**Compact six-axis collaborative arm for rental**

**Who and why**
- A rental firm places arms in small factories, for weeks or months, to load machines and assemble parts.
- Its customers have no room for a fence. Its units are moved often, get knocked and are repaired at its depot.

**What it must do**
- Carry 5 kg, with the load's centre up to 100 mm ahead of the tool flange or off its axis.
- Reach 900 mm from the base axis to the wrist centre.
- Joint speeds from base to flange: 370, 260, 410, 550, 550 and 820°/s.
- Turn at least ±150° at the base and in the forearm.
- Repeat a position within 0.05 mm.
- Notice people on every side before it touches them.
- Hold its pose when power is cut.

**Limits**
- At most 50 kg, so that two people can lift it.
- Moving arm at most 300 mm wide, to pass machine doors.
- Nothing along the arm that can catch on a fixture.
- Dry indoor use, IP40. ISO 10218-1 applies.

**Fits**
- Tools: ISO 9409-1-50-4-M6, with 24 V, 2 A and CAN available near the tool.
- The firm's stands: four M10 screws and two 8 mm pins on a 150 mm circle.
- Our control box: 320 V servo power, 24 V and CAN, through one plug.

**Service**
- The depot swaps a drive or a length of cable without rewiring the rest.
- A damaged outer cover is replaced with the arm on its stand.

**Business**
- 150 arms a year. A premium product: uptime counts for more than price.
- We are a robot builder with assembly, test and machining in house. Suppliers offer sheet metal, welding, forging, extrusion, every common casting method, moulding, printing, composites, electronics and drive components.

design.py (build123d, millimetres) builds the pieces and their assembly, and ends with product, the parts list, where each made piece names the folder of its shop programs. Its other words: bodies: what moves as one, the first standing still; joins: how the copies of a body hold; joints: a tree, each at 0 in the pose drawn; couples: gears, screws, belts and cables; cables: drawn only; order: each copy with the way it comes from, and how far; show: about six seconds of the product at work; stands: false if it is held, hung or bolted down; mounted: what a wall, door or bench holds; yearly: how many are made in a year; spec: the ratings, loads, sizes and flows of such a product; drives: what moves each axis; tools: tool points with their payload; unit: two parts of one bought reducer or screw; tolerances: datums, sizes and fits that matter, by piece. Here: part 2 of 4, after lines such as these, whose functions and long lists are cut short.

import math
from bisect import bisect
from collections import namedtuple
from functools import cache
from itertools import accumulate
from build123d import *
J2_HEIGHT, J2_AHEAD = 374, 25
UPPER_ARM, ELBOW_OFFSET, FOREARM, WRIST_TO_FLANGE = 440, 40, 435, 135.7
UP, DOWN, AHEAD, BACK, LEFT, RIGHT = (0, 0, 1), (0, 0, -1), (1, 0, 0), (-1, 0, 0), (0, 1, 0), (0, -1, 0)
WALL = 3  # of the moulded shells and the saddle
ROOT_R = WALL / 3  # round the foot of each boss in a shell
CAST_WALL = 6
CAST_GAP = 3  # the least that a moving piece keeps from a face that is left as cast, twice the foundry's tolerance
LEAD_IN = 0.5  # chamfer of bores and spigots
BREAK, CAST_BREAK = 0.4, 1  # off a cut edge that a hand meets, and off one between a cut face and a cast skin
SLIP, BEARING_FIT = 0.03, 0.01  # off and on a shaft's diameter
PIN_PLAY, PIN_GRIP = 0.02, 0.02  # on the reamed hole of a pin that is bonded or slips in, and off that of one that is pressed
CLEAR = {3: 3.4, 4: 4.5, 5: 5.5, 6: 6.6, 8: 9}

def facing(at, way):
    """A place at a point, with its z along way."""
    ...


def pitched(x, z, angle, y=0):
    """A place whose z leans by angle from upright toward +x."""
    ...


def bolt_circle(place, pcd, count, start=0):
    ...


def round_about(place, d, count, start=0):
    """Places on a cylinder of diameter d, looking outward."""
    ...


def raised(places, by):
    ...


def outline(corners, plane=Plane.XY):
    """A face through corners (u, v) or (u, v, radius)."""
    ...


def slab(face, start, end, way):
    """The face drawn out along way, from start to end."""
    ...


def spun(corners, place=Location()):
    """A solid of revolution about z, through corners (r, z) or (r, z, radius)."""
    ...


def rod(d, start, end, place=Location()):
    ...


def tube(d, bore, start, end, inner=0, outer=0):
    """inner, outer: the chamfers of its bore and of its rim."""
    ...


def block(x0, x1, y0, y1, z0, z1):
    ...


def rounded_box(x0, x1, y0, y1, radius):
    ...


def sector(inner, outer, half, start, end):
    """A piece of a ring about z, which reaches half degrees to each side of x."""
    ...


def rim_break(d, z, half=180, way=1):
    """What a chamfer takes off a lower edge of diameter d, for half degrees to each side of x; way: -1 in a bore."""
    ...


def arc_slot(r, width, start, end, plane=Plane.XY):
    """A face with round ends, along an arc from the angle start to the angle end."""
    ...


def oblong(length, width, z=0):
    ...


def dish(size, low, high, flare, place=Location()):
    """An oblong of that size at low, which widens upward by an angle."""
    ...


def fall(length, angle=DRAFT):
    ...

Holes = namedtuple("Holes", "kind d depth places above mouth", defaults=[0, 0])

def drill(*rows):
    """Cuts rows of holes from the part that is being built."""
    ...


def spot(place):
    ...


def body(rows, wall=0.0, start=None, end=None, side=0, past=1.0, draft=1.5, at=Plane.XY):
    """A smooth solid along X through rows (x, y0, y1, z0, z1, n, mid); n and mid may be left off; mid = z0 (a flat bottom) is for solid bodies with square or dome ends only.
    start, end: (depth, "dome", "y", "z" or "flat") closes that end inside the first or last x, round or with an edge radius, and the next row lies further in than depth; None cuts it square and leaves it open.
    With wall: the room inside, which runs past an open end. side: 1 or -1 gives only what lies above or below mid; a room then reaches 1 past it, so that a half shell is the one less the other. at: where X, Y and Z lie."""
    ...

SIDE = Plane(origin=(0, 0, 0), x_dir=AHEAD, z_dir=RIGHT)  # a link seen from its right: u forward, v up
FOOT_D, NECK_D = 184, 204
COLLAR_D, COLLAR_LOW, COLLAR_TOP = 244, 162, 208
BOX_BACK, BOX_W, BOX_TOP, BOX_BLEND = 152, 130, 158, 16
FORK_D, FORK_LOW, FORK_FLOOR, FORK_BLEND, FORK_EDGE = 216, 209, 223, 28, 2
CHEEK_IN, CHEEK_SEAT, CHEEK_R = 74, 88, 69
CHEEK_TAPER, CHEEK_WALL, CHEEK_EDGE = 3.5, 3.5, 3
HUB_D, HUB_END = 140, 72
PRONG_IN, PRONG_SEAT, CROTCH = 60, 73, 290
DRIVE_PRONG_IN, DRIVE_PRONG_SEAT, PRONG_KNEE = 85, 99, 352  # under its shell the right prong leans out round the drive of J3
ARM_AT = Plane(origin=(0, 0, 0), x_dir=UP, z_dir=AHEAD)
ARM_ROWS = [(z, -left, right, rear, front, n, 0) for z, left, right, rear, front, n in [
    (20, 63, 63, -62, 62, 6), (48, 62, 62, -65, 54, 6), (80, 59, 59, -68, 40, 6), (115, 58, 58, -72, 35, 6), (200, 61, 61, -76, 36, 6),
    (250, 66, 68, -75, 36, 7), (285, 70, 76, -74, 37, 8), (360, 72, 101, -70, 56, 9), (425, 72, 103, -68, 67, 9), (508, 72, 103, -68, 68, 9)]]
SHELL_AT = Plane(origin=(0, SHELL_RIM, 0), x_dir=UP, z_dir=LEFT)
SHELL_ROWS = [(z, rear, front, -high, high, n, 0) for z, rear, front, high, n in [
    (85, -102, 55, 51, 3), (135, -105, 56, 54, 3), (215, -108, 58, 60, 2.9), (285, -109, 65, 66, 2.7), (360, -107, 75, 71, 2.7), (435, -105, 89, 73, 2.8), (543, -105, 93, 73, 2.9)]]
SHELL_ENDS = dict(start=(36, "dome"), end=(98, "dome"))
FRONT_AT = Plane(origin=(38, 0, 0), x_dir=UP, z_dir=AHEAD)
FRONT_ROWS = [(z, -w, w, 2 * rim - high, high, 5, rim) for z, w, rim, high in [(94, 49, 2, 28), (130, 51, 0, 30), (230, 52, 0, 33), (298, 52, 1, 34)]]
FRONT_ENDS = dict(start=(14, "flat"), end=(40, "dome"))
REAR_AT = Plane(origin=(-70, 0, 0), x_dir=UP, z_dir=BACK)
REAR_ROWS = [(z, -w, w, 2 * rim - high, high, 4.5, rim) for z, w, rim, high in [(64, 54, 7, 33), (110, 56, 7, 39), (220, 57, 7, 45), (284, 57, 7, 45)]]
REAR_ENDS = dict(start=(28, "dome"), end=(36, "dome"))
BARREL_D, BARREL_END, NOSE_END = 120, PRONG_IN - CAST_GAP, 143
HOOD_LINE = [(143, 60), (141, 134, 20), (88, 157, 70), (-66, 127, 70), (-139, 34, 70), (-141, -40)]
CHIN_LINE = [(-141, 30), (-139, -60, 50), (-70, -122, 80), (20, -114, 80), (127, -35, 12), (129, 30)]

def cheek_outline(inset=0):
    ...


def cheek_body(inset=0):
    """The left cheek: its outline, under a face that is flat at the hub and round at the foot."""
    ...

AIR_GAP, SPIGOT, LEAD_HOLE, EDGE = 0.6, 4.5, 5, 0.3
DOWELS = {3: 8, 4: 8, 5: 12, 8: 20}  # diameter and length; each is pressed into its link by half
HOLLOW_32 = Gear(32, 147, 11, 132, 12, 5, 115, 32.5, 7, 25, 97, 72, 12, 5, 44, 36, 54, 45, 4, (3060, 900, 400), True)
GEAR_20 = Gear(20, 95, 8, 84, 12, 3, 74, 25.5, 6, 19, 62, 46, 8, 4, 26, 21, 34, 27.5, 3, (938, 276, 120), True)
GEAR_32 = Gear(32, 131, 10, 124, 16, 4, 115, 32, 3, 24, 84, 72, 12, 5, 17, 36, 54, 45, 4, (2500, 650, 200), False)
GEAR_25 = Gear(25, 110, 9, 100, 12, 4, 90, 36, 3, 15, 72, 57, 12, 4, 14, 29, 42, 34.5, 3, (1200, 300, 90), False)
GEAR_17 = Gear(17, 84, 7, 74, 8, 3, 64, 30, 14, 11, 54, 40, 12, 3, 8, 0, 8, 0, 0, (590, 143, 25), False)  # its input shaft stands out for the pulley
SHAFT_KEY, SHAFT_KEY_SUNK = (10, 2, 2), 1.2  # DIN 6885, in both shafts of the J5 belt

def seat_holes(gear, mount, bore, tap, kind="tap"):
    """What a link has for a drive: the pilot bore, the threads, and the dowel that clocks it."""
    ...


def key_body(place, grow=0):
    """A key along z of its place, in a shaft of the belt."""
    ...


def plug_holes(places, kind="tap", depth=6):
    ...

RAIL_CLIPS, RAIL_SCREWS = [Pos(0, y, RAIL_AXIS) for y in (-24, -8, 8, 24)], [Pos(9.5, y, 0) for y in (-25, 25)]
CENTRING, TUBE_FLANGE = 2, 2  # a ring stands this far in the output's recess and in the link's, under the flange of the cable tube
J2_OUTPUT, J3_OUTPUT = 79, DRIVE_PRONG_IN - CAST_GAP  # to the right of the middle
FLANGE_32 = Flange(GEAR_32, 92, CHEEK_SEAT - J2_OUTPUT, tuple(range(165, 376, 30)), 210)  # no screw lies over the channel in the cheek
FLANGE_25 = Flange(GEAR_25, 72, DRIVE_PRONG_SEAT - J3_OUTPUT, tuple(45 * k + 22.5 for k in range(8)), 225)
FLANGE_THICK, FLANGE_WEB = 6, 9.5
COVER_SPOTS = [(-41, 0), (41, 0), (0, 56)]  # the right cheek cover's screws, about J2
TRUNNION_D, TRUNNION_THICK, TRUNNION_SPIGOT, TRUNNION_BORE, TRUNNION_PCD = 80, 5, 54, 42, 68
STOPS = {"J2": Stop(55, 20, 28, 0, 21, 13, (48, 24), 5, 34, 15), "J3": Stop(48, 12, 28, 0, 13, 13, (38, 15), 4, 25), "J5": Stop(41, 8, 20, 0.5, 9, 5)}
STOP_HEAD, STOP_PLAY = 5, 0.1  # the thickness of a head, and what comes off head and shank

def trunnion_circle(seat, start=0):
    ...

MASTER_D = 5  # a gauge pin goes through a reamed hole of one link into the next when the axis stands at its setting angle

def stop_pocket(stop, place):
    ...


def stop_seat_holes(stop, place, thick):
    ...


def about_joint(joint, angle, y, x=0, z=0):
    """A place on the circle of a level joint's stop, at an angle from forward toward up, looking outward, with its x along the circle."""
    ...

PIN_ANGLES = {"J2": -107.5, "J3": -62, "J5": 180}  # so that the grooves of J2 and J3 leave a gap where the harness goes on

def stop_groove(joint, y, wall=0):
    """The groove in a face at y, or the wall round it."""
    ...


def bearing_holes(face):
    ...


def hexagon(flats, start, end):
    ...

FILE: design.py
@cache
def make_outer_ring(bearing):
    d, outer, width = bearing
    with BuildPart() as ring:
        add(tube(outer, d + 0.56 * (outer - d), 0, width, outer=EDGE))
    return ring.part


@cache
def make_inner_ring(bearing):
    d, outer, width = bearing
    with BuildPart() as ring:
        add(tube(d + 0.32 * (outer - d), d, 0, width, inner=EDGE))
        add(tube(d + 0.54 * (outer - d), d + 1, 0.6, width - 0.6))  # the balls between their seals
    return ring.part


@cache
def make_groove_buffer(stop):
    with BuildPart() as buffer:
        add(rod(stop.width - 0.1, 0, stop.depth))
    return buffer.part


STUD_THREAD, STUD_BALL, STUD_HEIGHT = 6, 8, 9


@cache
def make_ball_stud():
    with BuildPart() as stud:
        add([rod(4, -STUD_THREAD, STUD_HEIGHT), hexagon(7, 0, 2.5)])
        with Locations((0, 0, STUD_HEIGHT)):
            Sphere(STUD_BALL / 2)
        add(hexagon(3, STUD_HEIGHT, STUD_HEIGHT + STUD_BALL), mode=Mode.SUBTRACT)  # a straight key drives it
    return stud.part


SOCKET_D, SOCKET_GRIP, SOCKET_END = 12, 10, 17  # heights over the stud's seat


@cache
def make_snap_socket():
    r, rim = STUD_BALL / 2, SOCKET_D / 2
    with BuildPart() as socket:
        revolve(outline([(r + 0.6, 5.8), (r - 0.4, 6.9), (r - 0.4, 7.2), (r + 0.1, 8.4), (r + 0.1, 9.6), (r - 0.4, 10.8), (r - 0.4, 11.2), (r + 0.3, 12.5), (r + 0.3, SOCKET_END),
                         (rim - 0.4, SOCKET_END), (rim, SOCKET_END - 0.4), (rim, 13), (rim - 0.6, 13), (rim - 0.6, 5.8)], Plane.XZ), Axis.Z)
        add([block(-7, 7, -0.6, 0.6, 5, 15), block(-0.6, 0.6, -7, 7, 5, 15)], mode=Mode.SUBTRACT)
    return socket.part


STANDOFF = 10


@cache
def make_standoff():
    with BuildPart() as post:
        add([rod(6, 0, STANDOFF), rod(14, STANDOFF - 1.2, STANDOFF)])
        add(rod(3, 0, 7), mode=Mode.SUBTRACT)
    return post.part


@cache
def make_spacer():
    with BuildPart() as spacer:
        add(tube(6, 3.2, 0, SPACER))
    return spacer.part


# J5 belt: HTD 3M, 9 wide, on two pulleys of 25 teeth without hubs
BELT_PITCH, BELT_W, PULLEY_TEETH, BELT_CENTRES = 3, 9, 25, 150
BELT_BACK, BELT_LAND, BELT_TOOTH = 0.8, 0.38, [(-1.1, 0), (-0.8, 0.75), (-0.35, 1.15), (0.35, 1.15), (0.8, 0.75), (1.1, 0)]
PULLEY_R = PULLEY_TEETH * BELT_PITCH / (2 * math.pi)
PULLEY_D, PULLEY_FLANGE, PULLEY_FACE, PULLEY_BORE, SET_SCREW = 27, 1.2, 10.3, 8, 5
PULLEY_SCREWS = round_about(Location(), PULLEY_BORE + 2 * SET_SCREW, 4)[:2]  # between the teeth
PULLEY_HOLES = [Holes("tap through", 3, SET_SCREW + 1, PULLEY_SCREWS, 3)]


@cache
def make_pulley():
    half = PULLEY_FACE / 2
    with BuildPart() as pulley:
        with BuildSketch():
            Circle(PULLEY_R - BELT_LAND)
            with PolarLocations(PULLEY_R - BELT_LAND, PULLEY_TEETH):
                SlotOverall(2.6, 2.25, mode=Mode.SUBTRACT)
        extrude(amount=half, both=True)
        add([rod(PULLEY_D, -half - PULLEY_FLANGE, -half), rod(PULLEY_D, half, half + PULLEY_FLANGE)])
        add([rod(PULLEY_BORE, -10, 10), block(SHAFT_KEY_SUNK - SHAFT_KEY[2] - PULLEY_BORE / 2 - 0.2, 0, -(SHAFT_KEY[1] + SLIP) / 2, (SHAFT_KEY[1] + SLIP) / 2, -10, 10)], mode=Mode.SUBTRACT)  # bore and keyway
        drill(*PULLEY_HOLES)
    return pulley.part


@cache
def make_shaft_key():
    with BuildPart() as key:
        add(key_body(Location()))
    return key.part


def on_belt(s, inward):
    """The point s along the pitch line, clockwise from the top of the first pulley."""
    half, r = BELT_CENTRES + math.pi * PULLEY_R, PULLEY_R - inward
    side, s = (1, s) if s < half else (-1, s - half)
    turn = max(s - BELT_CENTRES, 0) / PULLEY_R
    return BELT_CENTRES / 2 + side * (min(s, BELT_CENTRES) - BELT_CENTRES / 2 + r * math.sin(turn)), side * r * math.cos(turn)


@cache
def make_belt():
    teeth = 2 * BELT_CENTRES // BELT_PITCH + PULLEY_TEETH
    inside = [on_belt((k + PULLEY_TEETH / 4 % 1) * BELT_PITCH + u, BELT_LAND + depth) for k in range(teeth) for u, depth in BELT_TOOTH]
    width = 2 * (PULLEY_R + BELT_BACK)
    with BuildPart() as belt:
        extrude(Pos(BELT_CENTRES / 2, 0, 0) * Face(oblong(BELT_CENTRES + width, width)), BELT_W / 2, both=True)
        add(slab(outline(inside), -BELT_W, BELT_W, UP), mode=Mode.SUBTRACT)
    return belt.part


SERVO_W, SERVO_LENGTH, SERVO_PILOT, SERVO_PCD, SERVO_SHAFT = 40, 128, 30, 46, 25
BELT_INSET = 6.6  # from the ends of both shafts to the middle of the belt
SERVO_KEY_AT, J5_KEY_AT = Pos(0, 0, SERVO_SHAFT - BELT_INSET), GEAR_17.motor_at * Pos(0, 0, BELT_INSET)
SERVO_OUTLET = Pos(SERVO_W / 2 + 7, 0, -73)
SERVO_HOLES = [Holes("tap", 4, 7, bolt_circle(Location(), SERVO_PCD, 4, 45))]


@cache
def make_servo_case():
    half = SERVO_W / 2
    with BuildPart() as case:
        extrude(outline(rounded_box(-half, half, -half, half, 2)), -9)
        add(slab(outline(rounded_box(-half, half, -half, half, 7)), -100, -9, UP))  # stator and brake
        add([rod(SERVO_W - 2, -SERVO_LENGTH, -100), rod(SERVO_PILOT - SLIP, 0, 2.5)])  # encoder cap and pilot
        add(SERVO_OUTLET * block(-9, 0, -8, 8, -11, 11))  # where its lead comes out
        add(rod(PULLEY_BORE + 0.2, -90, 3), mode=Mode.SUBTRACT)
        drill(*SERVO_HOLES)
    return case.part


@cache
def make_servo_shaft():
    with BuildPart() as shaft:
        add(rod(PULLEY_BORE, -89.8, SERVO_SHAFT))
        add(key_body(SERVO_KEY_AT, SLIP), mode=Mode.SUBTRACT)
    return shaft.part


# ---------------------------------------------------------------- the bundle, its clamps and its seals
# An axis has eight loose ETFE cores in a thin braided sleeve: three phases and earth (J1 to J3 0.5 mm2, 1.3 across; J4 to J6 0.25 mm2, 1.1),
# the brake pair (0.9) and the encoder's screened pair (2.2). Sensor bus and tool lead have 24 V, ground and a CAN pair each. The earth wires are 1.5 mm2.
CABLE_D = {"J1": 5.2, "J2": 5.2, "J3": 5.2, "J4": 4.6, "J5": 4.6, "J6": 4.6, "bus": 4, "tool": 3.5, "earth": 2.5, "elbow earth": 2.5}
BRANCH_D = 3
LANES = {"J3": (-5.6, 2.6), "bus": (0, 2.6), "J2": (5.6, 2.6), "J4": (-5.6, -2.6), "J5": (0, -2.6), "J6": (5.6, -2.6),
         "earth": (-10.2, -1.7), "elbow earth": (-10.2, 1.7), "tool": (10.2, 0)}  # across and deep
CLAMP_GAP, CLAMP_FOOT, CLAMP_W, CLAMP_SQUEEZE = (27, 12.5), 4, 12, 0.8
CLAMP_SCREWS = [Pos(x, 0, 0) for x in (-21.5, 21.5)]
J4_WAYS = {name: Rot(0, 0, turn) * Pos(4.6, 0, 0) for name, turn in (("tool", 0), ("J6", 68), ("J5", 152), ("earth", 222), ("bus", 290))}  # about the axis of J4


def lane_at(name):
    """A cable's place in the middle of a clamp; it runs along y."""
    across, deep = LANES[name]
    return Pos(across, 0, CLAMP_GAP[1] / 2 - deep)


@cache
def make_harness_clamp():
    half, high, end = CLAMP_GAP[0] / 2, CLAMP_GAP[1], CLAMP_SCREWS[1].position.X + 5
    with BuildPart() as clamp:
        extrude(outline([(-end, 0), (-half, 0), (-half, high), (half, high), (half, 0), (end, 0), (end, CLAMP_FOOT), (half + 3.5, CLAMP_FOOT), (half + 3.5, high + 2, 4),
                         (-half - 3.5, high + 2, 4), (-half - 3.5, CLAMP_FOOT), (-end, CLAMP_FOOT)], Plane.XZ), CLAMP_W / 2, both=True)
        drill(Holes("drill", CLEAR[4], CLAMP_FOOT, raised(CLAMP_SCREWS, CLAMP_FOOT)))
    return clamp.part


@cache
def make_clamp_insert():
    """Slit rubber with a hole of each cable's size. It is higher than the clamp's opening, and so closes on the cables."""
    with BuildPart() as insert:
        Box(CLAMP_GAP[0], CLAMP_W, CLAMP_GAP[1] + CLAMP_SQUEEZE, align=(Align.CENTER, Align.CENTER, Align.MIN))
        drill(*(Holes("drill", CABLE_D[name], CLAMP_W, [lane_at(name) * facing((0, CLAMP_W / 2, 0), LEFT)]) for name in LANES))
    return insert.part


# A slit rubber entry closes a wall and grips its cables. ways: (x, y, diameter)
Seal = namedtuple("Seal", "d thick ways")


BRANCH_WAYS, J2_LEAD_WAY = [(x, 10) for x in (-2.5, 3.5, 9.5)], (-10.5, 9)
LANE_WAYS = [(across, -deep, CABLE_D[name]) for name, (across, deep) in LANES.items() if name != "elbow earth"]
ARM_ENTRY = Seal(40, 9, (*LANE_WAYS, *((*at, BRANCH_D) for at in BRANCH_WAYS), (*J2_LEAD_WAY, CABLE_D["J2"])))
BRANCH_ENTRY = Seal(40, 9, ((0, 0, BRANCH_D),))
PANEL_ENTRY = Seal(10, 5, ((0, 0, BRANCH_D),))
ELBOW_ENTRY = Seal(10, 8, ((-2, 0, CABLE_D["earth"]), (1.8, 0, BRANCH_D)))


@cache
def make_seal(seal):
    with BuildPart() as part:
        with BuildSketch():
            Circle((seal.d - SLIP) / 2)
            for x, y, d in seal.ways:
                with Locations((x, y)):
                    Circle(d / 2, mode=Mode.SUBTRACT)
        extrude(amount=-seal.thick)
    return part.part


# The 320 V leads and their plugs lie under screwed covers, which close on milled faces. They are sintered from a flame-retardant grade of PA12
COVER_WALL, COVER_EDGE, COVER_POST = 2, 5, 9


def hooded(face, high, wall=0):
    """A cover's outside over a level outline, or with wall the room in it."""
    rim = Face(face.outer_wire().offset_2d(-wall, kind=Kind.INTERSECTION)) if wall else face
    solid = slab(rim, 0, high - wall, UP)
    return solid.fillet(COVER_EDGE - wall, solid.edges().group_by(Axis.Z)[-1])


def cover_posts(places, high):
    return [rod(COVER_POST, 0, high - COVER_WALL / 2, at) for at in places]


def entry_boss(place):
    return rod(PANEL_ENTRY.d + 2 * COVER_WALL, -PANEL_ENTRY.thick, 0, place)


# ---------------------------------------------------------------- base
BASE_TOP, BASE_SPIGOT, BASE_FLOOR, BASE_MOUTH, BASE_DRAIN = 167, 198, 22, 136, 112
COLLAR_WELL, COLLAR_STEP, COLLAR_PCD = 208, 193, 160
# At 172 degrees a lug under the fork meets the tooth of a slider, which lies in a track of the collar between two blocks of aluminium foam. A block bears the drive's peak torque (2.2 kN)
# and crushes at 7.5 kN: stretched with 5 kg at full speed, arm and rotor have 340 J, and stand after 45 of its 83 mm. The fork sees 95 MPa at the lug's foot, and only the block is renewed
J1_STOP_R, TRACK_W, TRACK_DEEP, TRACK_END, TRACK_PLAY = 94, 16, 22.5, 65, 0.25
SLIDER_HALF, TOOTH_HALF, TOOTH_R, LUG_HALF, KEEPER_HALF = 18, 4.5, 92, 3.5, 80  # degrees to each side, but for the tooth's inner radius
LUG_FOOT, LUG_HIGH, LUG_SCREWS, KEEPER_THICK, KEEPER_NOTCH = (50, 16), 11, [facing((J1_STOP_R, y, 0), DOWN) for y in (-17, 17)], 4, 38
J1_MASTER, J1_MASTER_ANGLE = Rot(0, 0, 30) * Pos(92, 0, 0), 90  # J1 is set at this angle
FOOT_PCD, FOOT_ARC = 150, 132  # the foot is round for so many degrees to each side, as far as the box's blend
PLATE_THICK, PLATE_W, PLATE_H = 5, 126, 150
J1_MOUNT = Pos(0, 0, FORK_LOW - HOLLOW_32.rise)
J1_SEAT = J1_MOUNT.position.Z - HOLLOW_32.lift
COLLAR_DOWEL = Pos(0, COLLAR_PCD / 2 + 6, BASE_TOP)
PLATE_AT = facing((-BOX_BACK, 0, (BOX_TOP + 2) / 2), BACK)  # its x is up, its y is left
PLATE_SCREWS = [Pos(u, v, 0) for u in (-68, 68) for v in (-55, -4)] + [Pos(0, -57, 0), Pos(-45, 58, 0), Pos(45, 58, 0)]
INLET_AT, SERVICE_AT = Pos(0, 28, PLATE_THICK), Pos(20, -26, PLATE_THICK)
INLET_CUT, INLET_SCREWS = (112, 35), [Pos(u, v, 0) for u in (-65, 65) for v in (-16, 16)]  # size 24B
EARTH_AT = Pos(-30, -26, 0)
J1_PLUG_AT = Pos(0, -3, 0) * Rot(180, 0, 0)  # on the inside of the plate
INLET_WAYS = {"earth": 34, "J2": 40, "J3": 46, "bus": 52, "J4": 58, "J5": 64, "J6": 70, "tool": 75.5, "J1": 81}  # the heights at which they leave the inlet
BASE_HOLES = [
    Holes("tap", 6, 17, bolt_circle(Pos(0, 0, BASE_TOP), COLLAR_PCD, 12, 15)), Holes("ream", 8 - PIN_GRIP, DOWELS[8] / 2 + 0.5, [COLLAR_DOWEL]),
    Holes("tap", 10, 15, bolt_circle(facing((0, 0, 0), DOWN), FOOT_PCD, 4, 45), mouth=BREAK),
    Holes("ream", 8, 12, bolt_circle(facing((0, 0, 0), DOWN), FOOT_PCD, 2, 90), mouth=BREAK),
    Holes("tap", 4, 8, [PLATE_AT * at for at in PLATE_SCREWS])]


def cone_r(z):
    return (FOOT_D + (NECK_D - FOOT_D) * z / COLLAR_LOW) / 2


def box_section(inset, side, radius):
    """The connector box seen from behind; its roof and floor fall away from the middle by the draft."""
    half, low, high = BOX_W / 2 - side, inset, BOX_TOP + 2 - inset
    return outline([(0, low), (half, low + fall(half), radius), (half, high - fall(half), radius), (0, high), (-half, high - fall(half), radius), (-half, low + fall(half), radius)], Plane.YZ)


def base_blank(stock=0):
    low, high = -2 * BOX_BLEND, BASE_TOP + 2 * BOX_BLEND
    blank = (spun([(0, low), (cone_r(low), low), (cone_r(high), high), (0, high)]) + slab(box_section(1, 0, 9), 30, BOX_BACK + stock, BACK)).solid()
    seam = blank.edges().filter_by(lambda e: e.center().X < 0 < e.center().Z < BASE_TOP and math.hypot(e.center().X, e.center().Y) < cone_r(e.center().Z) + 0.5)
    return blank.fillet(BOX_BLEND, seam) & block(-200, 200, -200, 200, -stock, BASE_TOP + stock)


def base_room(past=1):
    inner = lambda z: cone_r(z) - CAST_WALL - 1
    pot = spun([(0, -past), (BASE_DRAIN / 2, -past), (BASE_DRAIN / 2, BASE_FLOOR, 4), (inner(BASE_FLOOR), BASE_FLOOR + 2, 6), (inner(139), 139, 6), (BASE_MOUTH / 2, 145, 4), (BASE_MOUTH / 2, BASE_TOP + past), (0, BASE_TOP + past)])
    wide = slab(box_section(1 + CAST_WALL + 1, CAST_WALL + 1, 6), 110, BOX_BACK - 14, BACK)
    return pot + slab(box_section(24, 13, 10), 40, BOX_BACK + past, BACK) + wide.fillet(3, [e for end in (0, -1) for e in wide.faces().sort_by(Axis.X)[end].edges()])


@cache
def make_base():
    with BuildPart() as base:
        add(base_blank())
        chamfer(base.faces().sort_by(Axis.X)[0].edges(), CAST_BREAK)
        add([base_room(), rim_break(FOOT_D, 0, FOOT_ARC), rim_break(BASE_DRAIN, 0, way=-1)], mode=Mode.SUBTRACT)
        r = (BASE_SPIGOT - 2 * SLIP) / 2
        revolve(outline([(r, COLLAR_LOW - 0.5), (COLLAR_D / 2, COLLAR_LOW - 0.5), (COLLAR_D / 2, BASE_TOP), (r - LEAD_IN, BASE_TOP), (r, BASE_TOP - LEAD_IN)], Plane.XZ), Axis.Z, mode=Mode.SUBTRACT)
        drill(*BASE_HOLES)
    return base.part


def collar_profile():
    seat, spigot, pocket = HOLLOW_32.seat_d / 2, BASE_SPIGOT / 2, HOLLOW_32.flange / 2 + 0.5
    return [(seat + LEAD_IN, J1_SEAT), (pocket, J1_SEAT), (pocket, COLLAR_STEP), (COLLAR_WELL / 2, COLLAR_STEP), (COLLAR_WELL / 2, COLLAR_TOP), (COLLAR_D / 2, COLLAR_TOP, 5), (COLLAR_D / 2, COLLAR_LOW, 2),
            (spigot + LEAD_IN, COLLAR_LOW), (spigot, COLLAR_LOW + LEAD_IN), (spigot, BASE_TOP), (seat, BASE_TOP), (seat, J1_SEAT - LEAD_IN)]


STEP_AT, STEP_THICK = Pos(0, 0, COLLAR_STEP), COLLAR_STEP - BASE_TOP
COLLAR_HOLES = [
    Holes("drill", CLEAR[6], STEP_THICK, bolt_circle(STEP_AT, COLLAR_PCD, 12, 15)), *seat_holes(HOLLOW_32, J1_MOUNT, 0, J1_SEAT - BASE_TOP, "tap through")[1:],
    Holes("ream", 8 + PIN_PLAY, STEP_THICK + 1, raised([COLLAR_DOWEL], STEP_THICK)), Holes("ream", MASTER_D, 10, [STEP_AT * Rot(0, 0, J1_MASTER_ANGLE) * J1_MASTER])]
KEEPER_SCREWS = [at for at in bolt_circle(Location(), COLLAR_PCD, 12, 15) if at.position.X > 0]  # six of the collar's own
TRACK_LAND = 25  # degrees between the ends of the two tracks: a block crushes against the wall that is left there
COLLAR_TRACKS = [(-TRACK_END, TRACK_END), (135, 360 - TRACK_END - TRACK_LAND)]  # the second only saves weight
COLLAR_RIM = round_about(Pos(0, 0, 185), COLLAR_D, 6, 30)
COLLAR_RIM_HOLES = [Holes("sink", 6, 4, COLLAR_RIM), Holes("tap", 6, 14, COLLAR_RIM)]


@cache
def make_collar():
    with BuildPart() as collar:
        revolve(outline(collar_profile(), Plane.XZ), Axis.Z)
        for ends in COLLAR_TRACKS:
            extrude(STEP_AT * arc_slot(J1_STOP_R, TRACK_W, *ends), TRACK_DEEP, dir=DOWN, mode=Mode.SUBTRACT)
        drill(*COLLAR_HOLES, *COLLAR_RIM_HOLES)
    return collar.part


def slider_steps():
    """Foot and tooth. Like the keeper, the slider is built about J1, with the collar's step at z = 0."""
    inner, outer = (J1_STOP_R + way * (TRACK_W / 2 - TRACK_PLAY) for way in (-1, 1))
    return sector(inner, outer, SLIDER_HALF, -TRACK_DEEP, -TRACK_PLAY), sector(TOOTH_R, outer, TOOTH_HALF, -TRACK_PLAY, COLLAR_TOP - COLLAR_STEP)


@cache
def make_stop_slider():
    with BuildPart() as slider:
        add(slider_steps())
    return slider.part


@cache
def make_crush_block():
    """It lies about its middle height, and is turned over for the other side."""
    half = (TRACK_DEEP - TRACK_PLAY) / 2
    with BuildPart() as foam:
        extrude(arc_slot(J1_STOP_R, TRACK_W - 2 * TRACK_PLAY, SLIDER_HALF - 1, TRACK_END), half, both=True)
        add(sector(1, COLLAR_D, SLIDER_HALF, -half, half), mode=Mode.SUBTRACT)
    return foam.part


@cache
def make_stop_keeper():
    with BuildPart() as keeper:
        add(sector(HOLLOW_32.flange / 2 + 0.5, COLLAR_WELL / 2 - 0.5, KEEPER_HALF, 0, KEEPER_THICK))
        add(sector(TOOTH_R - 0.5, COLLAR_WELL, KEEPER_NOTCH, 0, KEEPER_THICK), mode=Mode.SUBTRACT)
        drill(Holes("drill", CLEAR[6], KEEPER_THICK, raised(KEEPER_SCREWS, KEEPER_THICK)))
    return keeper.part


def lug_foot(less=0):
    return Pos(J1_STOP_R, 0, 0) * Rot(0, 0, 90) * Face(oblong(*(v - less for v in LUG_FOOT)))


def lug_outline():
    near, far = (J1_STOP_R + way * (LUG_FOOT[1] - STOP_PLAY) / 2 for way in (-1, 1))
    return outline([(near, -fall(near, LUG_HALF)), (far, -fall(far, LUG_HALF)), (far, fall(far, LUG_HALF)), (near, fall(near, LUG_HALF))])


LUG_HOLES = [Holes("sink", CLEAR[4], STOP_HEAD, LUG_SCREWS)]


@cache
def make_stop_lug():
    """It is built about J1, with the fork's underside at z = 0."""
    with BuildPart() as lug:
        extrude(lug_foot(STOP_PLAY), STOP_HEAD, dir=UP)
        extrude(lug_outline(), LUG_HIGH, dir=DOWN)
        drill(*LUG_HOLES)
    return lug.part


PLATE_CUTS = [Holes("drill", CLEAR[4], PLATE_THICK, raised(PLATE_SCREWS, PLATE_THICK)), Holes("drill", 12.2, PLATE_THICK, [SERVICE_AT]),
              Holes("tap through", 4, PLATE_THICK, [INLET_AT * at for at in INLET_SCREWS] + raised([EARTH_AT], PLATE_THICK)), plug_holes([J1_PLUG_AT], "tap through", PLATE_THICK)]


@cache
def make_connector_plate():
    with BuildPart() as plate:
        with BuildSketch():
            RectangleRounded(PLATE_H, PLATE_W, 7)
            with Locations((INLET_AT.position.X, INLET_AT.position.Y)):
                RectangleRounded(*INLET_CUT, 3, mode=Mode.SUBTRACT)
        extrude(amount=PLATE_THICK)
        drill(*PLATE_CUTS)
    return plate.part


@cache
def make_inlet():
    with BuildPart() as inlet:
        extrude(outline(rounded_box(-70, 70, -21.5, 21.5, 4)), 4)
        add(slab(outline(rounded_box(-60, 60, -21.5, 21.5, 5)), 4, 29, UP))
        add(block(-52, 52, -17, 17, -18, 0))  # the contact insert
        add(block(-52, 52, -17, 17, 19, 29), mode=Mode.SUBTRACT)
        lever = outline([(8, 12), (38, 34), (44, 34), (44, 40), (34, 40), (2, 20)], Plane.YZ)
        add([slab(lever, 60, 61.2, AHEAD), slab(lever, 60, 61.2, BACK), block(-61.2, 61.2, 36, 44, 34, 40)])  # the locking lever
        drill(Holes("drill", CLEAR[4], 4, raised(INLET_SCREWS, 4)))
    return inlet.part


@cache
def make_cable_grip():
    """The inlet's frame with a split rubber comb: the twist of J1 ends here, before the contacts."""
    with BuildPart() as grip:
        add([block(-52, 8, -8, 8, -42, -30), block(-52, -49, -8, 8, -30, -18), block(5, 8, -8, 8, -30, -18)])
        for name, z in INLET_WAYS.items():
            drill(Holes("drill", CABLE_D[name], 12, [Pos(z - PLATE_AT.position.Z, 0, -30)]))
    return grip.part


@cache
def make_plug():
    with BuildPart() as plug:
        loft([outline(rounded_box(-x, x, -21, 21, 6), Plane.XY.offset(z)) for x, z in ((59.8, 29), (59.8, 44), (52, 98))], ruled=True)
        add(block(-51.8, 51.8, -16.8, 16.8, 19.2, 29))
        for x in (-24, 24):
            add([Pos(x, 0, 0) * hexagon(36, 98, 104), Pos(x, 0, 0) * hexagon(33, 106, 117), rod(30, 104, 123, Pos(x, 0, 0))])  # M32 glands
    return plug.part


@cache
def make_service_socket():
    with BuildPart() as socket:
        add([hexagon(17, 0, 4), rod(12, -PLATE_THICK - 9, 20)])
        add(rod(9, 12, 20), mode=Mode.SUBTRACT)
    return socket.part


@cache
def make_panel_nut():
    with BuildPart() as nut:
        add(hexagon(17, 0, 3))
        add(rod(12, 0, 3), mode=Mode.SUBTRACT)
    return nut.part


@cache
def make_earth_tag():
    with BuildPart() as tag:
        add([rod(9, 0, 1), block(0, 14, -2.5, 2.5, 0, 1), block(8, 14, -2.5, 2.5, 0, 4)])
        add(rod(4.3, 0, 1), mode=Mode.SUBTRACT)
    return tag.part


# ---------------------------------------------------------------- fork
PLATE_INSET, PLATE_FOOT, CORNER_TOP = 4.3, 54, 280  # the cheek's cast plate fills its cover, whose lower corners are solid
PLATE_R, PLATE_FREE = CHEEK_R - PLATE_INSET, 252  # above this height the plate stands free of the foot, and its inner edge is broken
HUB_RELIEF = HUB_END + CAST_GAP + 0.5  # the cheeks are cored back beside the hub, and the right one has a channel down which the output of J2 goes in
FORK_BORE, FORK_PAD, FORK_WINDOW = 44, 86, (-14, 14, 228, 260)
SADDLE_LINE = [(68, FORK_FLOOR - 4), (28, 266, 25), (-44, 266, 40), (-102, FORK_FLOOR - 4)]
J2_RIGHT, J2_LEFT = (facing((J2_AHEAD, side * CHEEK_SEAT, J2_HEIGHT), (0, side, 0)) for side in (-1, 1))
J2_PIN_AT = about_joint("J2", PIN_ANGLES["J2"], CHEEK_SEAT, J2_AHEAD, J2_HEIGHT)
J1_LUG_AT = Pos(0, 0, FORK_LOW) * Rot(0, 0, 180)
J2_MASTER = Rot(0, 0, -120) * Pos(56, 0, 0)  # seen from the left, with the arm upright
FORK_PAD_AT = Pos(0, 0, FORK_FLOOR - 2)
FORK_CLAMP_AT = facing((16, CHEEK_SEAT, 297), LEFT)
FORK_EARTHS = [facing((x, CHEEK_SEAT, z), LEFT) * Rot(0, 0, 90) for x, z in ((-37, 274), (-24, 284))]  # a screw for each wire
SADDLE_SCREWS = [Pos(x, y, FORK_FLOOR) for x, y in ((40, -29), (-58, 0), (40, 29))]
CHEEK_SPOTS = [(58, 308), (20, 221)]
FOOT_SCREWS = {side: [facing((way * PLATE_FOOT, side * 81, z), (way, 0, 0)) for way in (-1, 1) for z in (231, 247)] for side in (-1, 1)}
CHEEK_SCREWS = {
    -1: [J2_RIGHT * Pos(u, v, FLANGE_THICK) for u, v in COVER_SPOTS] + [facing((x, -CHEEK_SEAT, z), RIGHT) for x, z in CHEEK_SPOTS],
    1: [facing((x, CHEEK_SEAT, z), LEFT) for x, z in [(J2_AHEAD - 48, J2_HEIGHT), (J2_AHEAD + 48, J2_HEIGHT), (J2_AHEAD, J2_HEIGHT + 54), *CHEEK_SPOTS]]}
CHEEK_THICK, RELIEF_THICK = CHEEK_SEAT - CHEEK_IN, CHEEK_SEAT - HUB_RELIEF
FORK_HOLES = [
    Holes("bore", FLANGE_32.spigot, CHEEK_THICK + 1, [J2_RIGHT]), Holes("bore", TRUNNION_SPIGOT, CHEEK_THICK + 1, [J2_LEFT]), *stop_seat_holes(STOPS["J2"], J2_PIN_AT, RELIEF_THICK),
    Holes("tap through", 5, RELIEF_THICK, FLANGE_32.circle(J2_RIGHT)), Holes("tap through", 4, RELIEF_THICK, trunnion_circle(J2_LEFT)), Holes("tap", 4, 10, FORK_EARTHS),
    Holes("tap through", 4, CHEEK_THICK, [FORK_CLAMP_AT * at for at in CLAMP_SCREWS]),
    Holes("tap", 3, 8, CHEEK_SCREWS[-1][3:] + CHEEK_SCREWS[1]), Holes("drill", CLEAR[3], 2, [J2_RIGHT * Pos(*COVER_SPOTS[2])]),
    Holes("ream", 5 - PIN_GRIP, DOWELS[5] / 2 + 0.5, [FLANGE_32.dowel_place(J2_RIGHT)]), Holes("ream", MASTER_D, CHEEK_THICK + 1, [J2_LEFT * J2_MASTER, facing((*spot(J1_MASTER)[:2], FORK_LOW), DOWN)]),
    Holes("bore", HOLLOW_32.pilot, CENTRING + TUBE_FLANGE, [facing((0, 0, FORK_LOW), DOWN)]), Holes("spot", FORK_BORE, 16, [facing((0, 0, FORK_LOW), DOWN)]),
    Holes("tap through", 4, FORK_FLOOR - FORK_LOW - STOP_HEAD, [J1_LUG_AT * at for at in raised(LUG_SCREWS, -STOP_HEAD)]),
    Holes("drill", CLEAR[5], FORK_FLOOR - FORK_LOW, HOLLOW_32.output_places(facing((0, 0, FORK_LOW), DOWN))),
    Holes("tap through", 3, FORK_FLOOR - FORK_LOW, [facing((at.position.X, at.position.Y, FORK_LOW), DOWN) for at in SADDLE_SCREWS]),
    Holes("spot", FORK_PAD, 0.01, raised([FORK_PAD_AT], 0.01), 2.5)]
FORK_EDGE_HOLES = [Holes("tap", 3, 8, FOOT_SCREWS[-1] + FOOT_SCREWS[1])]


def cheek_plate(grow=0, low=FORK_LOW):
    foot, (*top, chest, waist), back = PLATE_FOOT + grow, cheek_outline(PLATE_INSET - grow)[:5], cheek_outline(PLATE_INSET - grow)[-1]
    return outline([*top, chest, (waist[0] + 0.7, CORNER_TOP - 1, 12), (foot, 260, 12), (foot, low), (-foot, low), (-foot, CORNER_TOP - 8, 20), (back[0], back[1] + 5, 40)], SIDE)


def fork_relief():
    """What the core takes from the inner faces of the cheeks."""
    way = lambda r, right, left: slab(outline(rounded_box(J2_AHEAD - r, J2_AHEAD + r, J2_HEIGHT - r, J2_HEIGHT + 200, r - 0.01), SIDE), -right, left, LEFT)
    channel = way(GEAR_32.out_d / 2 + CAST_GAP, J2_OUTPUT + CAST_GAP, 0)
    return way(HUB_D / 2 + CAST_GAP, HUB_RELIEF, HUB_RELIEF) + channel.fillet(2, channel.edges().group_by(Axis.Y)[0].filter_by(lambda e: e.center().Z < J2_HEIGHT + 150))


def fork_gap(lift=0):
    """The room between the cheeks."""
    half = CHEEK_IN - lift
    return slab(outline([(-half, FORK_FLOOR, FORK_BLEND), (half, FORK_FLOOR, FORK_BLEND), (half, 500), (-half, 500)], Plane.YZ), -200, 200, AHEAD)


def fork_foot(stock=0):
    top = FORK_FLOOR + 2 * FORK_BLEND
    foot = (rod(FORK_D, FORK_LOW - 2 * stock, top) - fork_gap()).solid()
    lip = foot.edges().filter_by(lambda e: FORK_LOW < e.center().Z < top - 1 and math.hypot(e.center().X, e.center().Y) > FORK_D / 2 - 0.1 and abs(e.center().Y) < CHEEK_IN + 0.1)
    return foot.fillet(FORK_EDGE, lip) & block(-FORK_D, FORK_D, -CHEEK_IN - stock, CHEEK_IN + stock, 0, FORK_FLOOR + 17)


def fork_window():
    return slab(outline(rounded_box(*FORK_WINDOW, 9), SIDE), 46, CHEEK_SEAT + 5, LEFT)


@cache
def make_fork():
    with BuildPart() as fork:
        add(fork_foot())
        add(rim_break(FORK_D, FORK_LOW), mode=Mode.SUBTRACT)
        for way in (LEFT, RIGHT):
            cheek = slab(cheek_plate(), CHEEK_IN, CHEEK_SEAT, way)
            inner = cheek.faces().sort_by(Axis((0, 0, 0), way))[0]
            add(cheek.chamfer(CAST_BREAK, None, inner.edges()) + (cheek & block(-FORK_D, FORK_D, -FORK_D, FORK_D, 0, PLATE_FREE)))
        add([fork_window(), fork_relief(), stop_pocket(STOPS["J2"], J2_PIN_AT), J1_LUG_AT * slab(lug_foot(), 0, STOP_HEAD, UP)], mode=Mode.SUBTRACT)
        drill(*FORK_HOLES, *FORK_EDGE_HOLES)
    return fork.part


def screw_wells(places, well, floor=4, play=0):
    """Sunk seats for M3 cap screws in a cover; a long printed one needs more play."""
    return [Holes("drill", CLEAR[3] + play, 0.5, places, floor + 1), Holes("spot", 6 + play, 0.01, raised(places, floor + 0.01), well)]

def cheek_bodies(side, stock=0):
    """The cover's outside and its room, with a post for each screw of its face, one that closes the gauge hole, and a solid corner for the screws of its foot."""
    skin, room = (cheek_body(w) if side > 0 else cheek_body(w).mirror(Plane.XZ) for w in (0, CHEEK_WALL))
    inner, y0, y1 = PLATE_FOOT - 1.5, CHEEK_IN - 1, CHEEK_IN + 40
    corner = lambda way, y, grow: outline(rounded_box(*sorted((way * (inner - grow), way * 110)), 190, CORNER_TOP + grow, 4), SIDE.offset(-side * y)).outer_wire()
    corners = [Solid.make_loft([corner(way, y0, 0), corner(way, y1, fall(y1 - y0, 2))], ruled=True) for way in (-1, 1)]
    posts = [spun([(0, -stock), (4.5, -stock), (4.5 + fall(30, 3), 30), (0, 30)], at) for at in CHEEK_SCREWS[side] + [J2_LEFT * J2_MASTER] * (side > 0)]
    return skin, room.cut(*corners, *posts)


def cheek_cover_holes(side):
    return screw_wells(CHEEK_SCREWS[side], 17) + screw_wells(FOOT_SCREWS[side], 24)


@cache
def make_cheek_cover(side):
    with BuildPart() as cover:
        skin, room = cheek_bodies(side)
        add(skin)
        add(room, mode=Mode.SUBTRACT)
        add(slab(cheek_plate(0.2, 190), 70, CHEEK_SEAT, (0, side, 0)), mode=Mode.SUBTRACT)
        drill(*cheek_cover_holes(side))
    return cover.part


@cache
def make_saddle():
    line = outline(SADDLE_LINE, SIDE)
    room = Face(line.outer_wire().offset_2d(-WALL, kind=Kind.INTERSECTION))
    with BuildPart() as saddle:
        add(slab(line, -80, 80, LEFT) & rod(FORK_D - 4, 200, 300))
        add((slab(room, -90, 90, LEFT) & rod(FORK_D - 4 - 2 * WALL, 200, 300)).cut(*(rod(10, -5, 60, at) for at in SADDLE_SCREWS)), mode=Mode.SUBTRACT)
        add(fork_gap(0.5), mode=Mode.INTERSECT)
        drill(*screw_wells(SADDLE_SCREWS, 50))
    return saddle.part


# ---------------------------------------------------------------- what all shells share
BOARD, BOARD_THICK, BOARD_SCREWS = (56, 40), 1.6, [Pos(x, 0, 0) for x in (-24, 24)]
HUB_BOARD, HUB_SCREWS, SPACER = (64, 40), [Pos(x, y, 0) for x in (-28, 28) for y in (-16, 16)], 6
RADAR, RADAR_AT = (14, 12, 2.5), (0, 12)
BOARD_PORTS, HUB_PORTS = [(-9, -18), (9, -18)], [(x, y) for y in (13, -13) for x in (-18, -6, 6, 18)][:7]
WINDOW, WINDOW_SUNK, WINDOW_FLARE = (31, 8), 1.5, 13
# Places that all look outward: studs at their seats, boards on their top faces, windows on the skin. Boards that face along the pull of the mould lie on bosses, the others on bonded standoffs.
Fittings = namedtuple("Fittings", "studs boards bonded windows")
Shell = namedtuple("Shell", "skin room outside")  # the outer body, the room in it between the bosses, what is cut from outside


def with_bosses(room, f):
    """The room less the bosses of sockets and boards. Their feet are rounded, but for those of the small ones that lean on the flanks of a window's pad."""
    seat, lean = SOCKET_D / 2 + 0.02, lambda length: fall(length, 0.8)
    mouth, top = seat + lean(SOCKET_END - SOCKET_GRIP), SOCKET_GRIP + 60
    socket = spun([(mouth + 0.3, SOCKET_GRIP), (mouth + 1.4, SOCKET_GRIP), (mouth + 1.4 + lean(60), top), (seat - 0.5 - lean(53), top), (seat - 0.5, SOCKET_END), (seat, SOCKET_END), (mouth, SOCKET_GRIP + 0.3)])
    screw = Rot(0, 0, 90) * spun([(1.2, 0), (3, 0), (3 + lean(25), 25), (1.2 - lean(25), 25)])
    room = room.cut(*(at * socket for at in f.studs), *(at * hole * screw for at in f.boards for hole in BOARD_SCREWS)).solid()
    clear = [at for at in f.boards if all((at.position - window.position).length > BOARD[0] / 2 for window in f.windows)]
    ends = [(at * Pos(0, 0, SOCKET_GRIP), mouth + 1.4) for at in f.studs] + [(at * hole, 3) for at in clear for hole in BOARD_SCREWS]

    def at_foot(edge, end, r):
        points = [(end.inverse() * Pos(edge @ t)).position for t in (0, 0.3, 0.6, 1)]
        return all(p.Z > 1 and abs(math.hypot(p.X, p.Y) - r - lean(p.Z)) < 0.05 for p in points)

    return room.fillet(ROOT_R, [edge for edge in room.edges() if any(at_foot(edge, *end) for end in ends)])


def window_seats(f):
    seat = dish([v + 0.3 for v in WINDOW], -WINDOW_SUNK, 3, WINDOW_FLARE) + dish([v - 4.5 for v in WINDOW], -5, -1, WINDOW_FLARE)
    return [at * seat for at in f.windows]


def hollow(shell):
    """Adds a shell to the part that is being built."""
    add(shell.skin)
    add(shell.room, mode=Mode.SUBTRACT)
    if shell.outside:
        add(shell.outside, mode=Mode.SUBTRACT)


def stud_holes(places, thick=None):
    tap = Holes("tap through", 4, thick, places) if thick else Holes("tap", 4, STUD_THREAD + 2, places)
    return [Holes("spot", 10, 0.01, raised(places, 0.01), 5), tap]


@cache
def make_window():
    with BuildPart() as window:
        add(dish(WINDOW, -WINDOW_SUNK, 0, WINDOW_FLARE))
        add(dish([v + 2 * fall(WINDOW_SUNK, WINDOW_FLARE) for v in WINDOW], 0, 0.7, -35))
    return window.part


@cache
def make_sensor_board():
    with BuildPart() as board:
        with BuildSketch():
            RectangleRounded(*BOARD, 3)
            with Locations(*BOARD_SCREWS):
                Circle(1.6, mode=Mode.SUBTRACT)
        extrude(amount=BOARD_THICK)
    return board.part


@cache
def make_hub_board():
    with BuildPart() as board:
        with BuildSketch():
            RectangleRounded(*HUB_BOARD, 3)
            with Locations(*HUB_SCREWS):
                Circle(1.6, mode=Mode.SUBTRACT)
        extrude(amount=BOARD_THICK)
    return board.part


@cache
def make_radar_module():
    with BuildPart() as module:
        Box(*RADAR, align=(Align.CENTER, Align.CENTER, Align.MIN))
    return module.part


# ---------------------------------------------------------------- upper arm
HUB_ROOM, HUB_RING, HUB_WALL, ARM_WINDOW, ARM_WINDOW_Z = 126, 38, 10, 40, 235
ALONG_Y = facing((0, 0, 0), LEFT)
UPRIGHT = Rot(0, 0, 90)
J2_MOUNT = facing((0, GEAR_32.rise - J2_OUTPUT, 0), RIGHT) * UPRIGHT.inverse()  # its lead points up the arm
J2_SEAT = -J2_MOUNT.position.Y
J3_RIGHT, J3_LEFT = facing((0, -DRIVE_PRONG_SEAT, UPPER_ARM), RIGHT), facing((0, PRONG_SEAT, UPPER_ARM), LEFT)
J3_PIN_AT = about_joint("J3", PIN_ANGLES["J3"], PRONG_SEAT, z=UPPER_ARM)
NOSE_ANGLE = 58  # from J3 toward the back of the J4 drive
J3_MASTER = Rot(0, 0, -NOSE_ANGLE) * Pos(50, 0, 0)  # seen from the left
PRONG_THICK, DRIVE_PRONG_THICK = PRONG_SEAT - PRONG_IN, DRIVE_PRONG_SEAT - DRIVE_PRONG_IN


def on_deck(x, z):
    return facing((x, PRONG_SEAT, z), LEFT)


# The left side is a milled deck for hub board, plugs, earth tags and clamp, under a screwed cover
DECK_REAR, DECK_FRONT, DECK_LOW, DECK_R, DECK_ROOT, DECK_BAY = -66, 34, 139, 62, 25, (-57, 25, 147, 268)
ARM_COVER_AT, ARM_COVER_HIGH, ARM_COVER_R = Location(Plane((0, PRONG_SEAT, 0), x_dir=UP, z_dir=LEFT)), 28, 43  # the cover's x runs up the arm, its y forward
ARM_COVER = [(DECK_LOW + 6, DECK_REAR + 1, 7), (DECK_LOW + 6, DECK_FRONT - 1, 7), (400, DECK_FRONT - 1, 20), (418, ARM_COVER_R, 30), (UPPER_ARM + ARM_COVER_R, ARM_COVER_R, ARM_COVER_R - 0.01),
             (UPPER_ARM + ARM_COVER_R, -ARM_COVER_R, ARM_COVER_R - 0.01), (372, -ARM_COVER_R, 10), (360, DECK_REAR + 1, 7)]
ARM_COVER_SCREWS = [Pos(z, x, 0) for x, heights in ((DECK_REAR + 6, (151, 250, 312)), (DECK_FRONT - 6, (151, 250, 365))) for z in heights] + [Pos(UPPER_ARM, 0, 0) * Rot(0, 0, -35) * Pos(ARM_COVER_R + 3, 0, 0)]
ARM_HUB_AT, ARM_RAIL_AT, ARM_CLAMP_AT = on_deck(-16, 168), on_deck(-2, 286) * UPRIGHT, on_deck(0, 347)
ARM_PLUGS = {"J2": on_deck(-16, 199) * Rot(0, 0, 180), "J3": on_deck(-46, 286) * UPRIGHT}
ARM_CLIPS = dict(zip(("tool", "J6", "J5", "J4"), (ARM_RAIL_AT * at for at in RAIL_CLIPS)))
ARM_EARTHS = [on_deck(x, 350) * UPRIGHT for x in (-55, -45, -35)]  # a screw for each wire
ARM_COVER_WAY = ARM_COVER_AT.inverse() * ARM_HUB_AT * Pos(*HUB_PORTS[2], ARM_COVER_HIGH)
ARM_ENTRIES = [on_deck(0, ARM_WINDOW_Z), facing((0, -62, ARM_WINDOW_Z), RIGHT)]
PAD_AT, PAD = {side: facing((-26, side * 127, 230), (0, side, 0)) * UPRIGHT for side in (-1, 1)}, (46, 20)  # the raised pad round the window
SHELL_BOARDS = {side: [facing((x, side * y, z), (0, side, 0)) * UPRIGHT for x, y, z in ((-26, 109, 230), (-8, 119, 420))] for side in (-1, 1)}
LEFT_SHELL = Fittings([facing((-15, 56, 128), LEFT), on_deck(-54, 392), on_deck(45, 378), on_deck(0, 497)], SHELL_BOARDS[1], [], [PAD_AT[1]])
RIGHT_SHELL = Fittings([facing(at, RIGHT) for at in ((-15, -56, 128), (-40, -98, 372), (28, -98, 372), (0, -DRIVE_PRONG_SEAT, 497))], SHELL_BOARDS[-1], [], [PAD_AT[-1]])
FRONT_PANEL = Fittings([facing(at, AHEAD) for at in ((33, 0, 128), (34.5, -24, 250), (34.5, 24, 250))], [facing((56, 0, 182), AHEAD)], [], [])
REAR_PANEL = Fittings([facing(at, BACK) for at in ((-70.5, 0, 112), (-74, -26, 236), (-74, 26, 236))], [facing((-97, 0, 172), BACK)], [], [])
PANEL_WAYS = [facing((35, 0, 224), AHEAD), facing((-75, 0, 214), BACK)]
ARM_HOLES = [
    Holes("spot", GEAR_32.flange + 1, HUB_END - J2_SEAT, [facing((0, -HUB_END, 0), RIGHT)]), *seat_holes(GEAR_32, J2_MOUNT, J2_SEAT - HUB_RING + 1, 12),
    *bearing_holes(facing((0, HUB_END, 0), LEFT)), Holes("ream", MASTER_D, 5, [facing((0, HUB_END, 0), LEFT) * J2_MASTER]), Holes("ream", MASTER_D, PRONG_THICK + 1, [J3_LEFT * J3_MASTER]),
    Holes("spot", FLANGE_25.d + 2, 0.01, raised([J3_RIGHT], 0.01), 5), Holes("bore", FLANGE_25.spigot, DRIVE_PRONG_THICK + 1, [J3_RIGHT]), Holes("tap through", 4, DRIVE_PRONG_THICK, FLANGE_25.circle(J3_RIGHT)),
    Holes("ream", 5 - PIN_GRIP, DOWELS[5] / 2 + 0.5, [FLANGE_25.dowel_place(J3_RIGHT)]), Holes("bore", TRUNNION_SPIGOT, PRONG_THICK + 1, [J3_LEFT]), *stop_seat_holes(STOPS["J3"], J3_PIN_AT, PRONG_THICK),
    Holes("tap through", 4, PRONG_THICK, trunnion_circle(J3_LEFT) + [ARM_CLAMP_AT * at for at in CLAMP_SCREWS] + ARM_EARTHS + LEFT_SHELL.studs[1:]), plug_holes([ARM_PLUGS["J3"]]),
    plug_holes([ARM_PLUGS["J2"]], "tap through", CAST_WALL + 1), Holes("tap through", 3, CAST_WALL + 1, [ARM_HUB_AT * at for at in HUB_SCREWS]),
    Holes("tap", 3, 7, [ARM_RAIL_AT * at for at in RAIL_SCREWS] + [ARM_COVER_AT * at for at in ARM_COVER_SCREWS]),
    *stud_holes([shell.studs[0] for shell in (LEFT_SHELL, RIGHT_SHELL)] + FRONT_PANEL.studs + REAR_PANEL.studs, 8), *stud_holes(RIGHT_SHELL.studs[1:], DRIVE_PRONG_THICK),
    Holes("drill", PANEL_ENTRY.d, 9, PANEL_WAYS, 3)]


def prong_gap():
    """The gap between the prongs, which opens toward front and rear by the draft."""
    rim = lambda g: outline([(-PRONG_IN - g, CROTCH - g, 14), (PRONG_IN + g, CROTCH - g, 14), (PRONG_IN + g, 560), (-DRIVE_PRONG_IN - g, 560), (-DRIVE_PRONG_IN - g, PRONG_KNEE - g / 5, 30)], Plane.YZ)
    return Solid.make_loft([rim(fall(abs(x))).moved(Pos(x, 0, 0)).outer_wire() for x in (-90, 0, 90)], ruled=True)


def deck(stock=0):
    top = UPPER_ARM + DECK_R
    edge = [(DECK_REAR, DECK_LOW + fall(-DECK_REAR), 8), (0, DECK_LOW), (DECK_FRONT, DECK_LOW + fall(DECK_FRONT), 8), (DECK_FRONT, 300, 60), (DECK_R, 405, 60), (DECK_R, top - fall(DECK_R), 56), (0, top),
            (-DECK_R, top - fall(DECK_R), 56), (-DECK_R, 420), (DECK_REAR, 370)]
    return slab(outline(edge, SIDE), DECK_ROOT, PRONG_SEAT + stock, LEFT)


@cache
def arm_limb():
    return body(ARM_ROWS, end=(68, "y"), draft=2.5, at=ARM_AT)


@cache
def arm_room(past=2):
    window = Pos(0, 0, ARM_WINDOW_Z) * ALONG_Y
    collars = [rod(HUB_D - 2, -80, -HUB_RING, ALONG_Y), rod(ARM_WINDOW + 12, -80, ARM_ENTRIES[1].position.Y + BRANCH_ENTRY.thick, window)]
    trunk = body([*ARM_ROWS[:6], (CROTCH - 1, *ARM_ROWS[5][1:])], CAST_WALL, end=(16, "flat"), draft=2.5, at=ARM_AT).cut(*collars)
    bay = slab(outline(rounded_box(*DECK_BAY, 10), SIDE), DECK_ROOT, PRONG_SEAT - CAST_WALL, LEFT)
    hub = spun([(0, -HUB_END - past), (HUB_ROOM / 2, -HUB_END - past), (HUB_ROOM / 2, -J2_SEAT - 3), (GEAR_32.body / 2 - 3, -J2_SEAT - 3), (GEAR_32.body / 2 - 3, -HUB_RING), (HUB_ROOM / 2, -HUB_RING, 4),
                (HUB_ROOM / 2, HUB_END - HUB_WALL, 5), (27, HUB_END - HUB_WALL), (27, HUB_END + past), (0, HUB_END + past)], ALONG_Y) - stop_groove("J2", HUB_END, 5)
    return trunk.fuse(hub, bay.fillet(4, bay.edges().group_by(Axis.Y)[-1]), rod(ARM_WINDOW, -HUB_END - past, PRONG_SEAT + past, window))


@cache
def make_upper_arm():
    with BuildPart() as arm:
        add([arm_limb(), deck(), rod(HUB_D, -HUB_END, HUB_END, ALONG_Y)])
        add([prong_gap(), arm_room()], mode=Mode.SUBTRACT)
        add([stop_groove("J2", HUB_END), stop_pocket(STOPS["J3"], J3_PIN_AT)], mode=Mode.SUBTRACT)
        drill(*ARM_HOLES)
    return arm.part


@cache
def make_arm_cover():
    face = outline(ARM_COVER)
    with BuildPart() as cover:
        add(hooded(face, ARM_COVER_HIGH))
        add(hooded(face, ARM_COVER_HIGH, COVER_WALL), mode=Mode.SUBTRACT)
        add([entry_boss(ARM_COVER_WAY), *cover_posts(ARM_COVER_SCREWS, ARM_COVER_HIGH)])
        drill(*screw_wells(ARM_COVER_SCREWS, ARM_COVER_HIGH, play=0.4), Holes("drill", PANEL_ENTRY.d, PANEL_ENTRY.thick, [ARM_COVER_WAY]))
    return cover.part


@cache
def arm_shell(side):
    """The two are mirror images but for their sockets."""
    fittings = LEFT_SHELL if side > 0 else RIGHT_SHELL
    rim = lambda g, z: outline(rounded_box(-PAD[0] / 2 - g, PAD[0] / 2 + g, -PAD[1] / 2 - 1.6 * g, PAD[1] / 2 + 1.6 * g, 3 + g / 2), Plane.XY.offset(z)).outer_wire()
    pad = lambda wall: PAD_AT[1] * Solid.make_loft([rim(-wall / 3, -wall), rim(12 - wall / 3, -12 - wall)], ruled=True)
    bodies = [body(SHELL_ROWS, wall, side=1, draft=8, at=SHELL_AT, **SHELL_ENDS) + pad(wall) for wall in (0, WALL)]
    skin, room = (b if side > 0 else b.mirror(Plane.XZ) for b in bodies)
    return Shell(skin, with_bosses(room, fittings), window_seats(fittings))


@cache
def make_arm_shell(side):
    with BuildPart() as shell:
        hollow(arm_shell(side))
    return shell.part


def panel(rows, ends, at, fittings):
    bodies = [body(rows, wall, side=1, at=at, **ends) for wall in (0, WALL)]
    low = rows[0][0] + (0.1 if ends["start"][1] == "flat" else 0.9)
    lean = at * slab(outline([(0, -3), (low, -3), (low + fall(50), 47), (0, 47)], Plane.XZ), -80, 80, LEFT)  # the draft of its lower end
    skin, room = (b - lean.moved(Location(at.x_dir * wall)) for b, wall in zip(bodies, (0, WALL)))
    return Shell(skin, with_bosses(room, fittings), [])


@cache
def make_front_panel():
    with BuildPart() as cover:
        hollow(panel(FRONT_ROWS, FRONT_ENDS, FRONT_AT, FRONT_PANEL))
    return cover.part


@cache
def make_rear_panel():
    with BuildPart() as cover:
        hollow(panel(REAR_ROWS, REAR_ENDS, REAR_AT, REAR_PANEL))
    return cover.part


# ---------------------------------------------------------------- elbow
BARREL_ROOM, BARREL_RING, BARREL_WALL, NOSE_RING = 106, 53, 8.5, 108
RIDGE, RIDGE_END, RIDGE_TOP = (64, 107, 80, 115), 49, 111  # it carries the hood, and a strip at each end
STRIP, STRIP_THICK = [(18, 88, 1), (131, 88, 3), (131, 113.5, 1), (57, 113.5, 40), (18, 91, 1)], 3
STRIP_SCREWS = [(73, 104), (98, 104)]
ELBOW_RIBS = [((-42, -22, 40, 74), 45), ((-46, -30, -74, -35), 38)]  # seats of the ball studs
KEEL, KEEL_HALF = (85, 108, -27, -4), 43.5  # the ridge under the nose: it carries the chin, and a small strip in a milled seat at each end
KEEL_SEAT, KEEL_END = (79, 120, -35, -12.5), 41
KEEL_STRIP, KEEL_SCREWS = rounded_box(84, 118, -25, -14, 2), [(91, -19.5), (102, -19.5)]
# Hood and chin are also screwed through their skirts to bosses on the rear ribs, behind the arm shells: x, z, the boss's milled end and the skirt's outside
SKIRT_SPOTS = {"Hood": (-34, 66, 51.6, 54.7), "Chin": (-38, -66, 46.6, 49.7)}
J3_SEAT = J3_OUTPUT - GEAR_25.rise  # the barrel's right end, inside the arm shell
J3_MOUNT = facing((0, -J3_SEAT, 0), RIGHT)
ELBOW_CLAMP_R = 35  # a clamp on the inside of the left wall parts the twist of J3 from that of J4; its insert lies upside down
ELBOW_CLAMP_AT = facing((0, BARREL_END - BARREL_WALL, 0), RIGHT) * Rot(0, 0, NOSE_ANGLE - 90) * Pos(0, ELBOW_CLAMP_R, 0)
ELBOW_INSERT_AT = ELBOW_CLAMP_AT * Pos(0, 0, CLAMP_GAP[1] + CLAMP_SQUEEZE) * Rot(180, 0, 0)
J4_MOUNT = facing((NOSE_END + 2 - GEAR_20.rise, 0, ELBOW_OFFSET), AHEAD) * Rot(0, 0, 180)  # its lead points up
J4_SEAT = J4_MOUNT.position.X - GEAR_20.lift
J4_MASTER = (-37, 37)  # y and z, about J4
ELBOW_EARTH_AT = Pos(80, 0, RIDGE_TOP) * Rot(0, 0, 180)


def skirt_screws(piece, outside=True):
    x, z, end, skin = SKIRT_SPOTS[piece]
    return [facing((x, side * (skin if outside else end), z), (0, side, 0)) for side in (-1, 1)]


def skirt_holes(piece):
    return Holes("sink", CLEAR[3], WALL + 0.5, skirt_screws(piece), 0.5)


def on_wall(line, k, x, depth=WALL + STANDOFF):
    """A place under the straight run that begins at corner k of a cover's outline, looking outward."""
    (x0, z0), (x1, z1) = line[k][:2], line[k + 1][:2]
    return pitched(x, z0 + (x - x0) * (z1 - z0) / (x1 - x0), math.degrees(math.atan2(z1 - z0, x0 - x1))) * Pos(0, 0, -depth)


HOOD = Fittings([Pos(-32, -10, 72.5), Pos(86, -26, RIDGE_TOP), Pos(86, 26, RIDGE_TOP)], [], [on_wall(HOOD_LINE, 2, 7), on_wall(HOOD_LINE, 3, -103)], [on_wall(HOOD_LINE, 2, 0, 0)])
CHIN = Fittings([facing(at, DOWN) for at in ((-38, -28, -72), (-38, 22, -72), (92, 0, -25.5))], [], [on_wall(CHIN_LINE, 3, 62) * UPRIGHT, on_wall(CHIN_LINE, 1, -109) * UPRIGHT], [])
STRIP_SEATS = {side: [facing((x, side * RIDGE_END, z), (0, side, 0)) for x, z in STRIP_SCREWS] for side in (-1, 1)}
KEEL_SEATS = {side: [facing((x, side * KEEL_END, z), (0, side, 0)) for x, z in KEEL_SCREWS] for side in (-1, 1)}
ELBOW_WAY = Pos(-32, 33, 72)
SKIRT_BOSSES = skirt_screws("Hood", False) + skirt_screws("Chin", False)
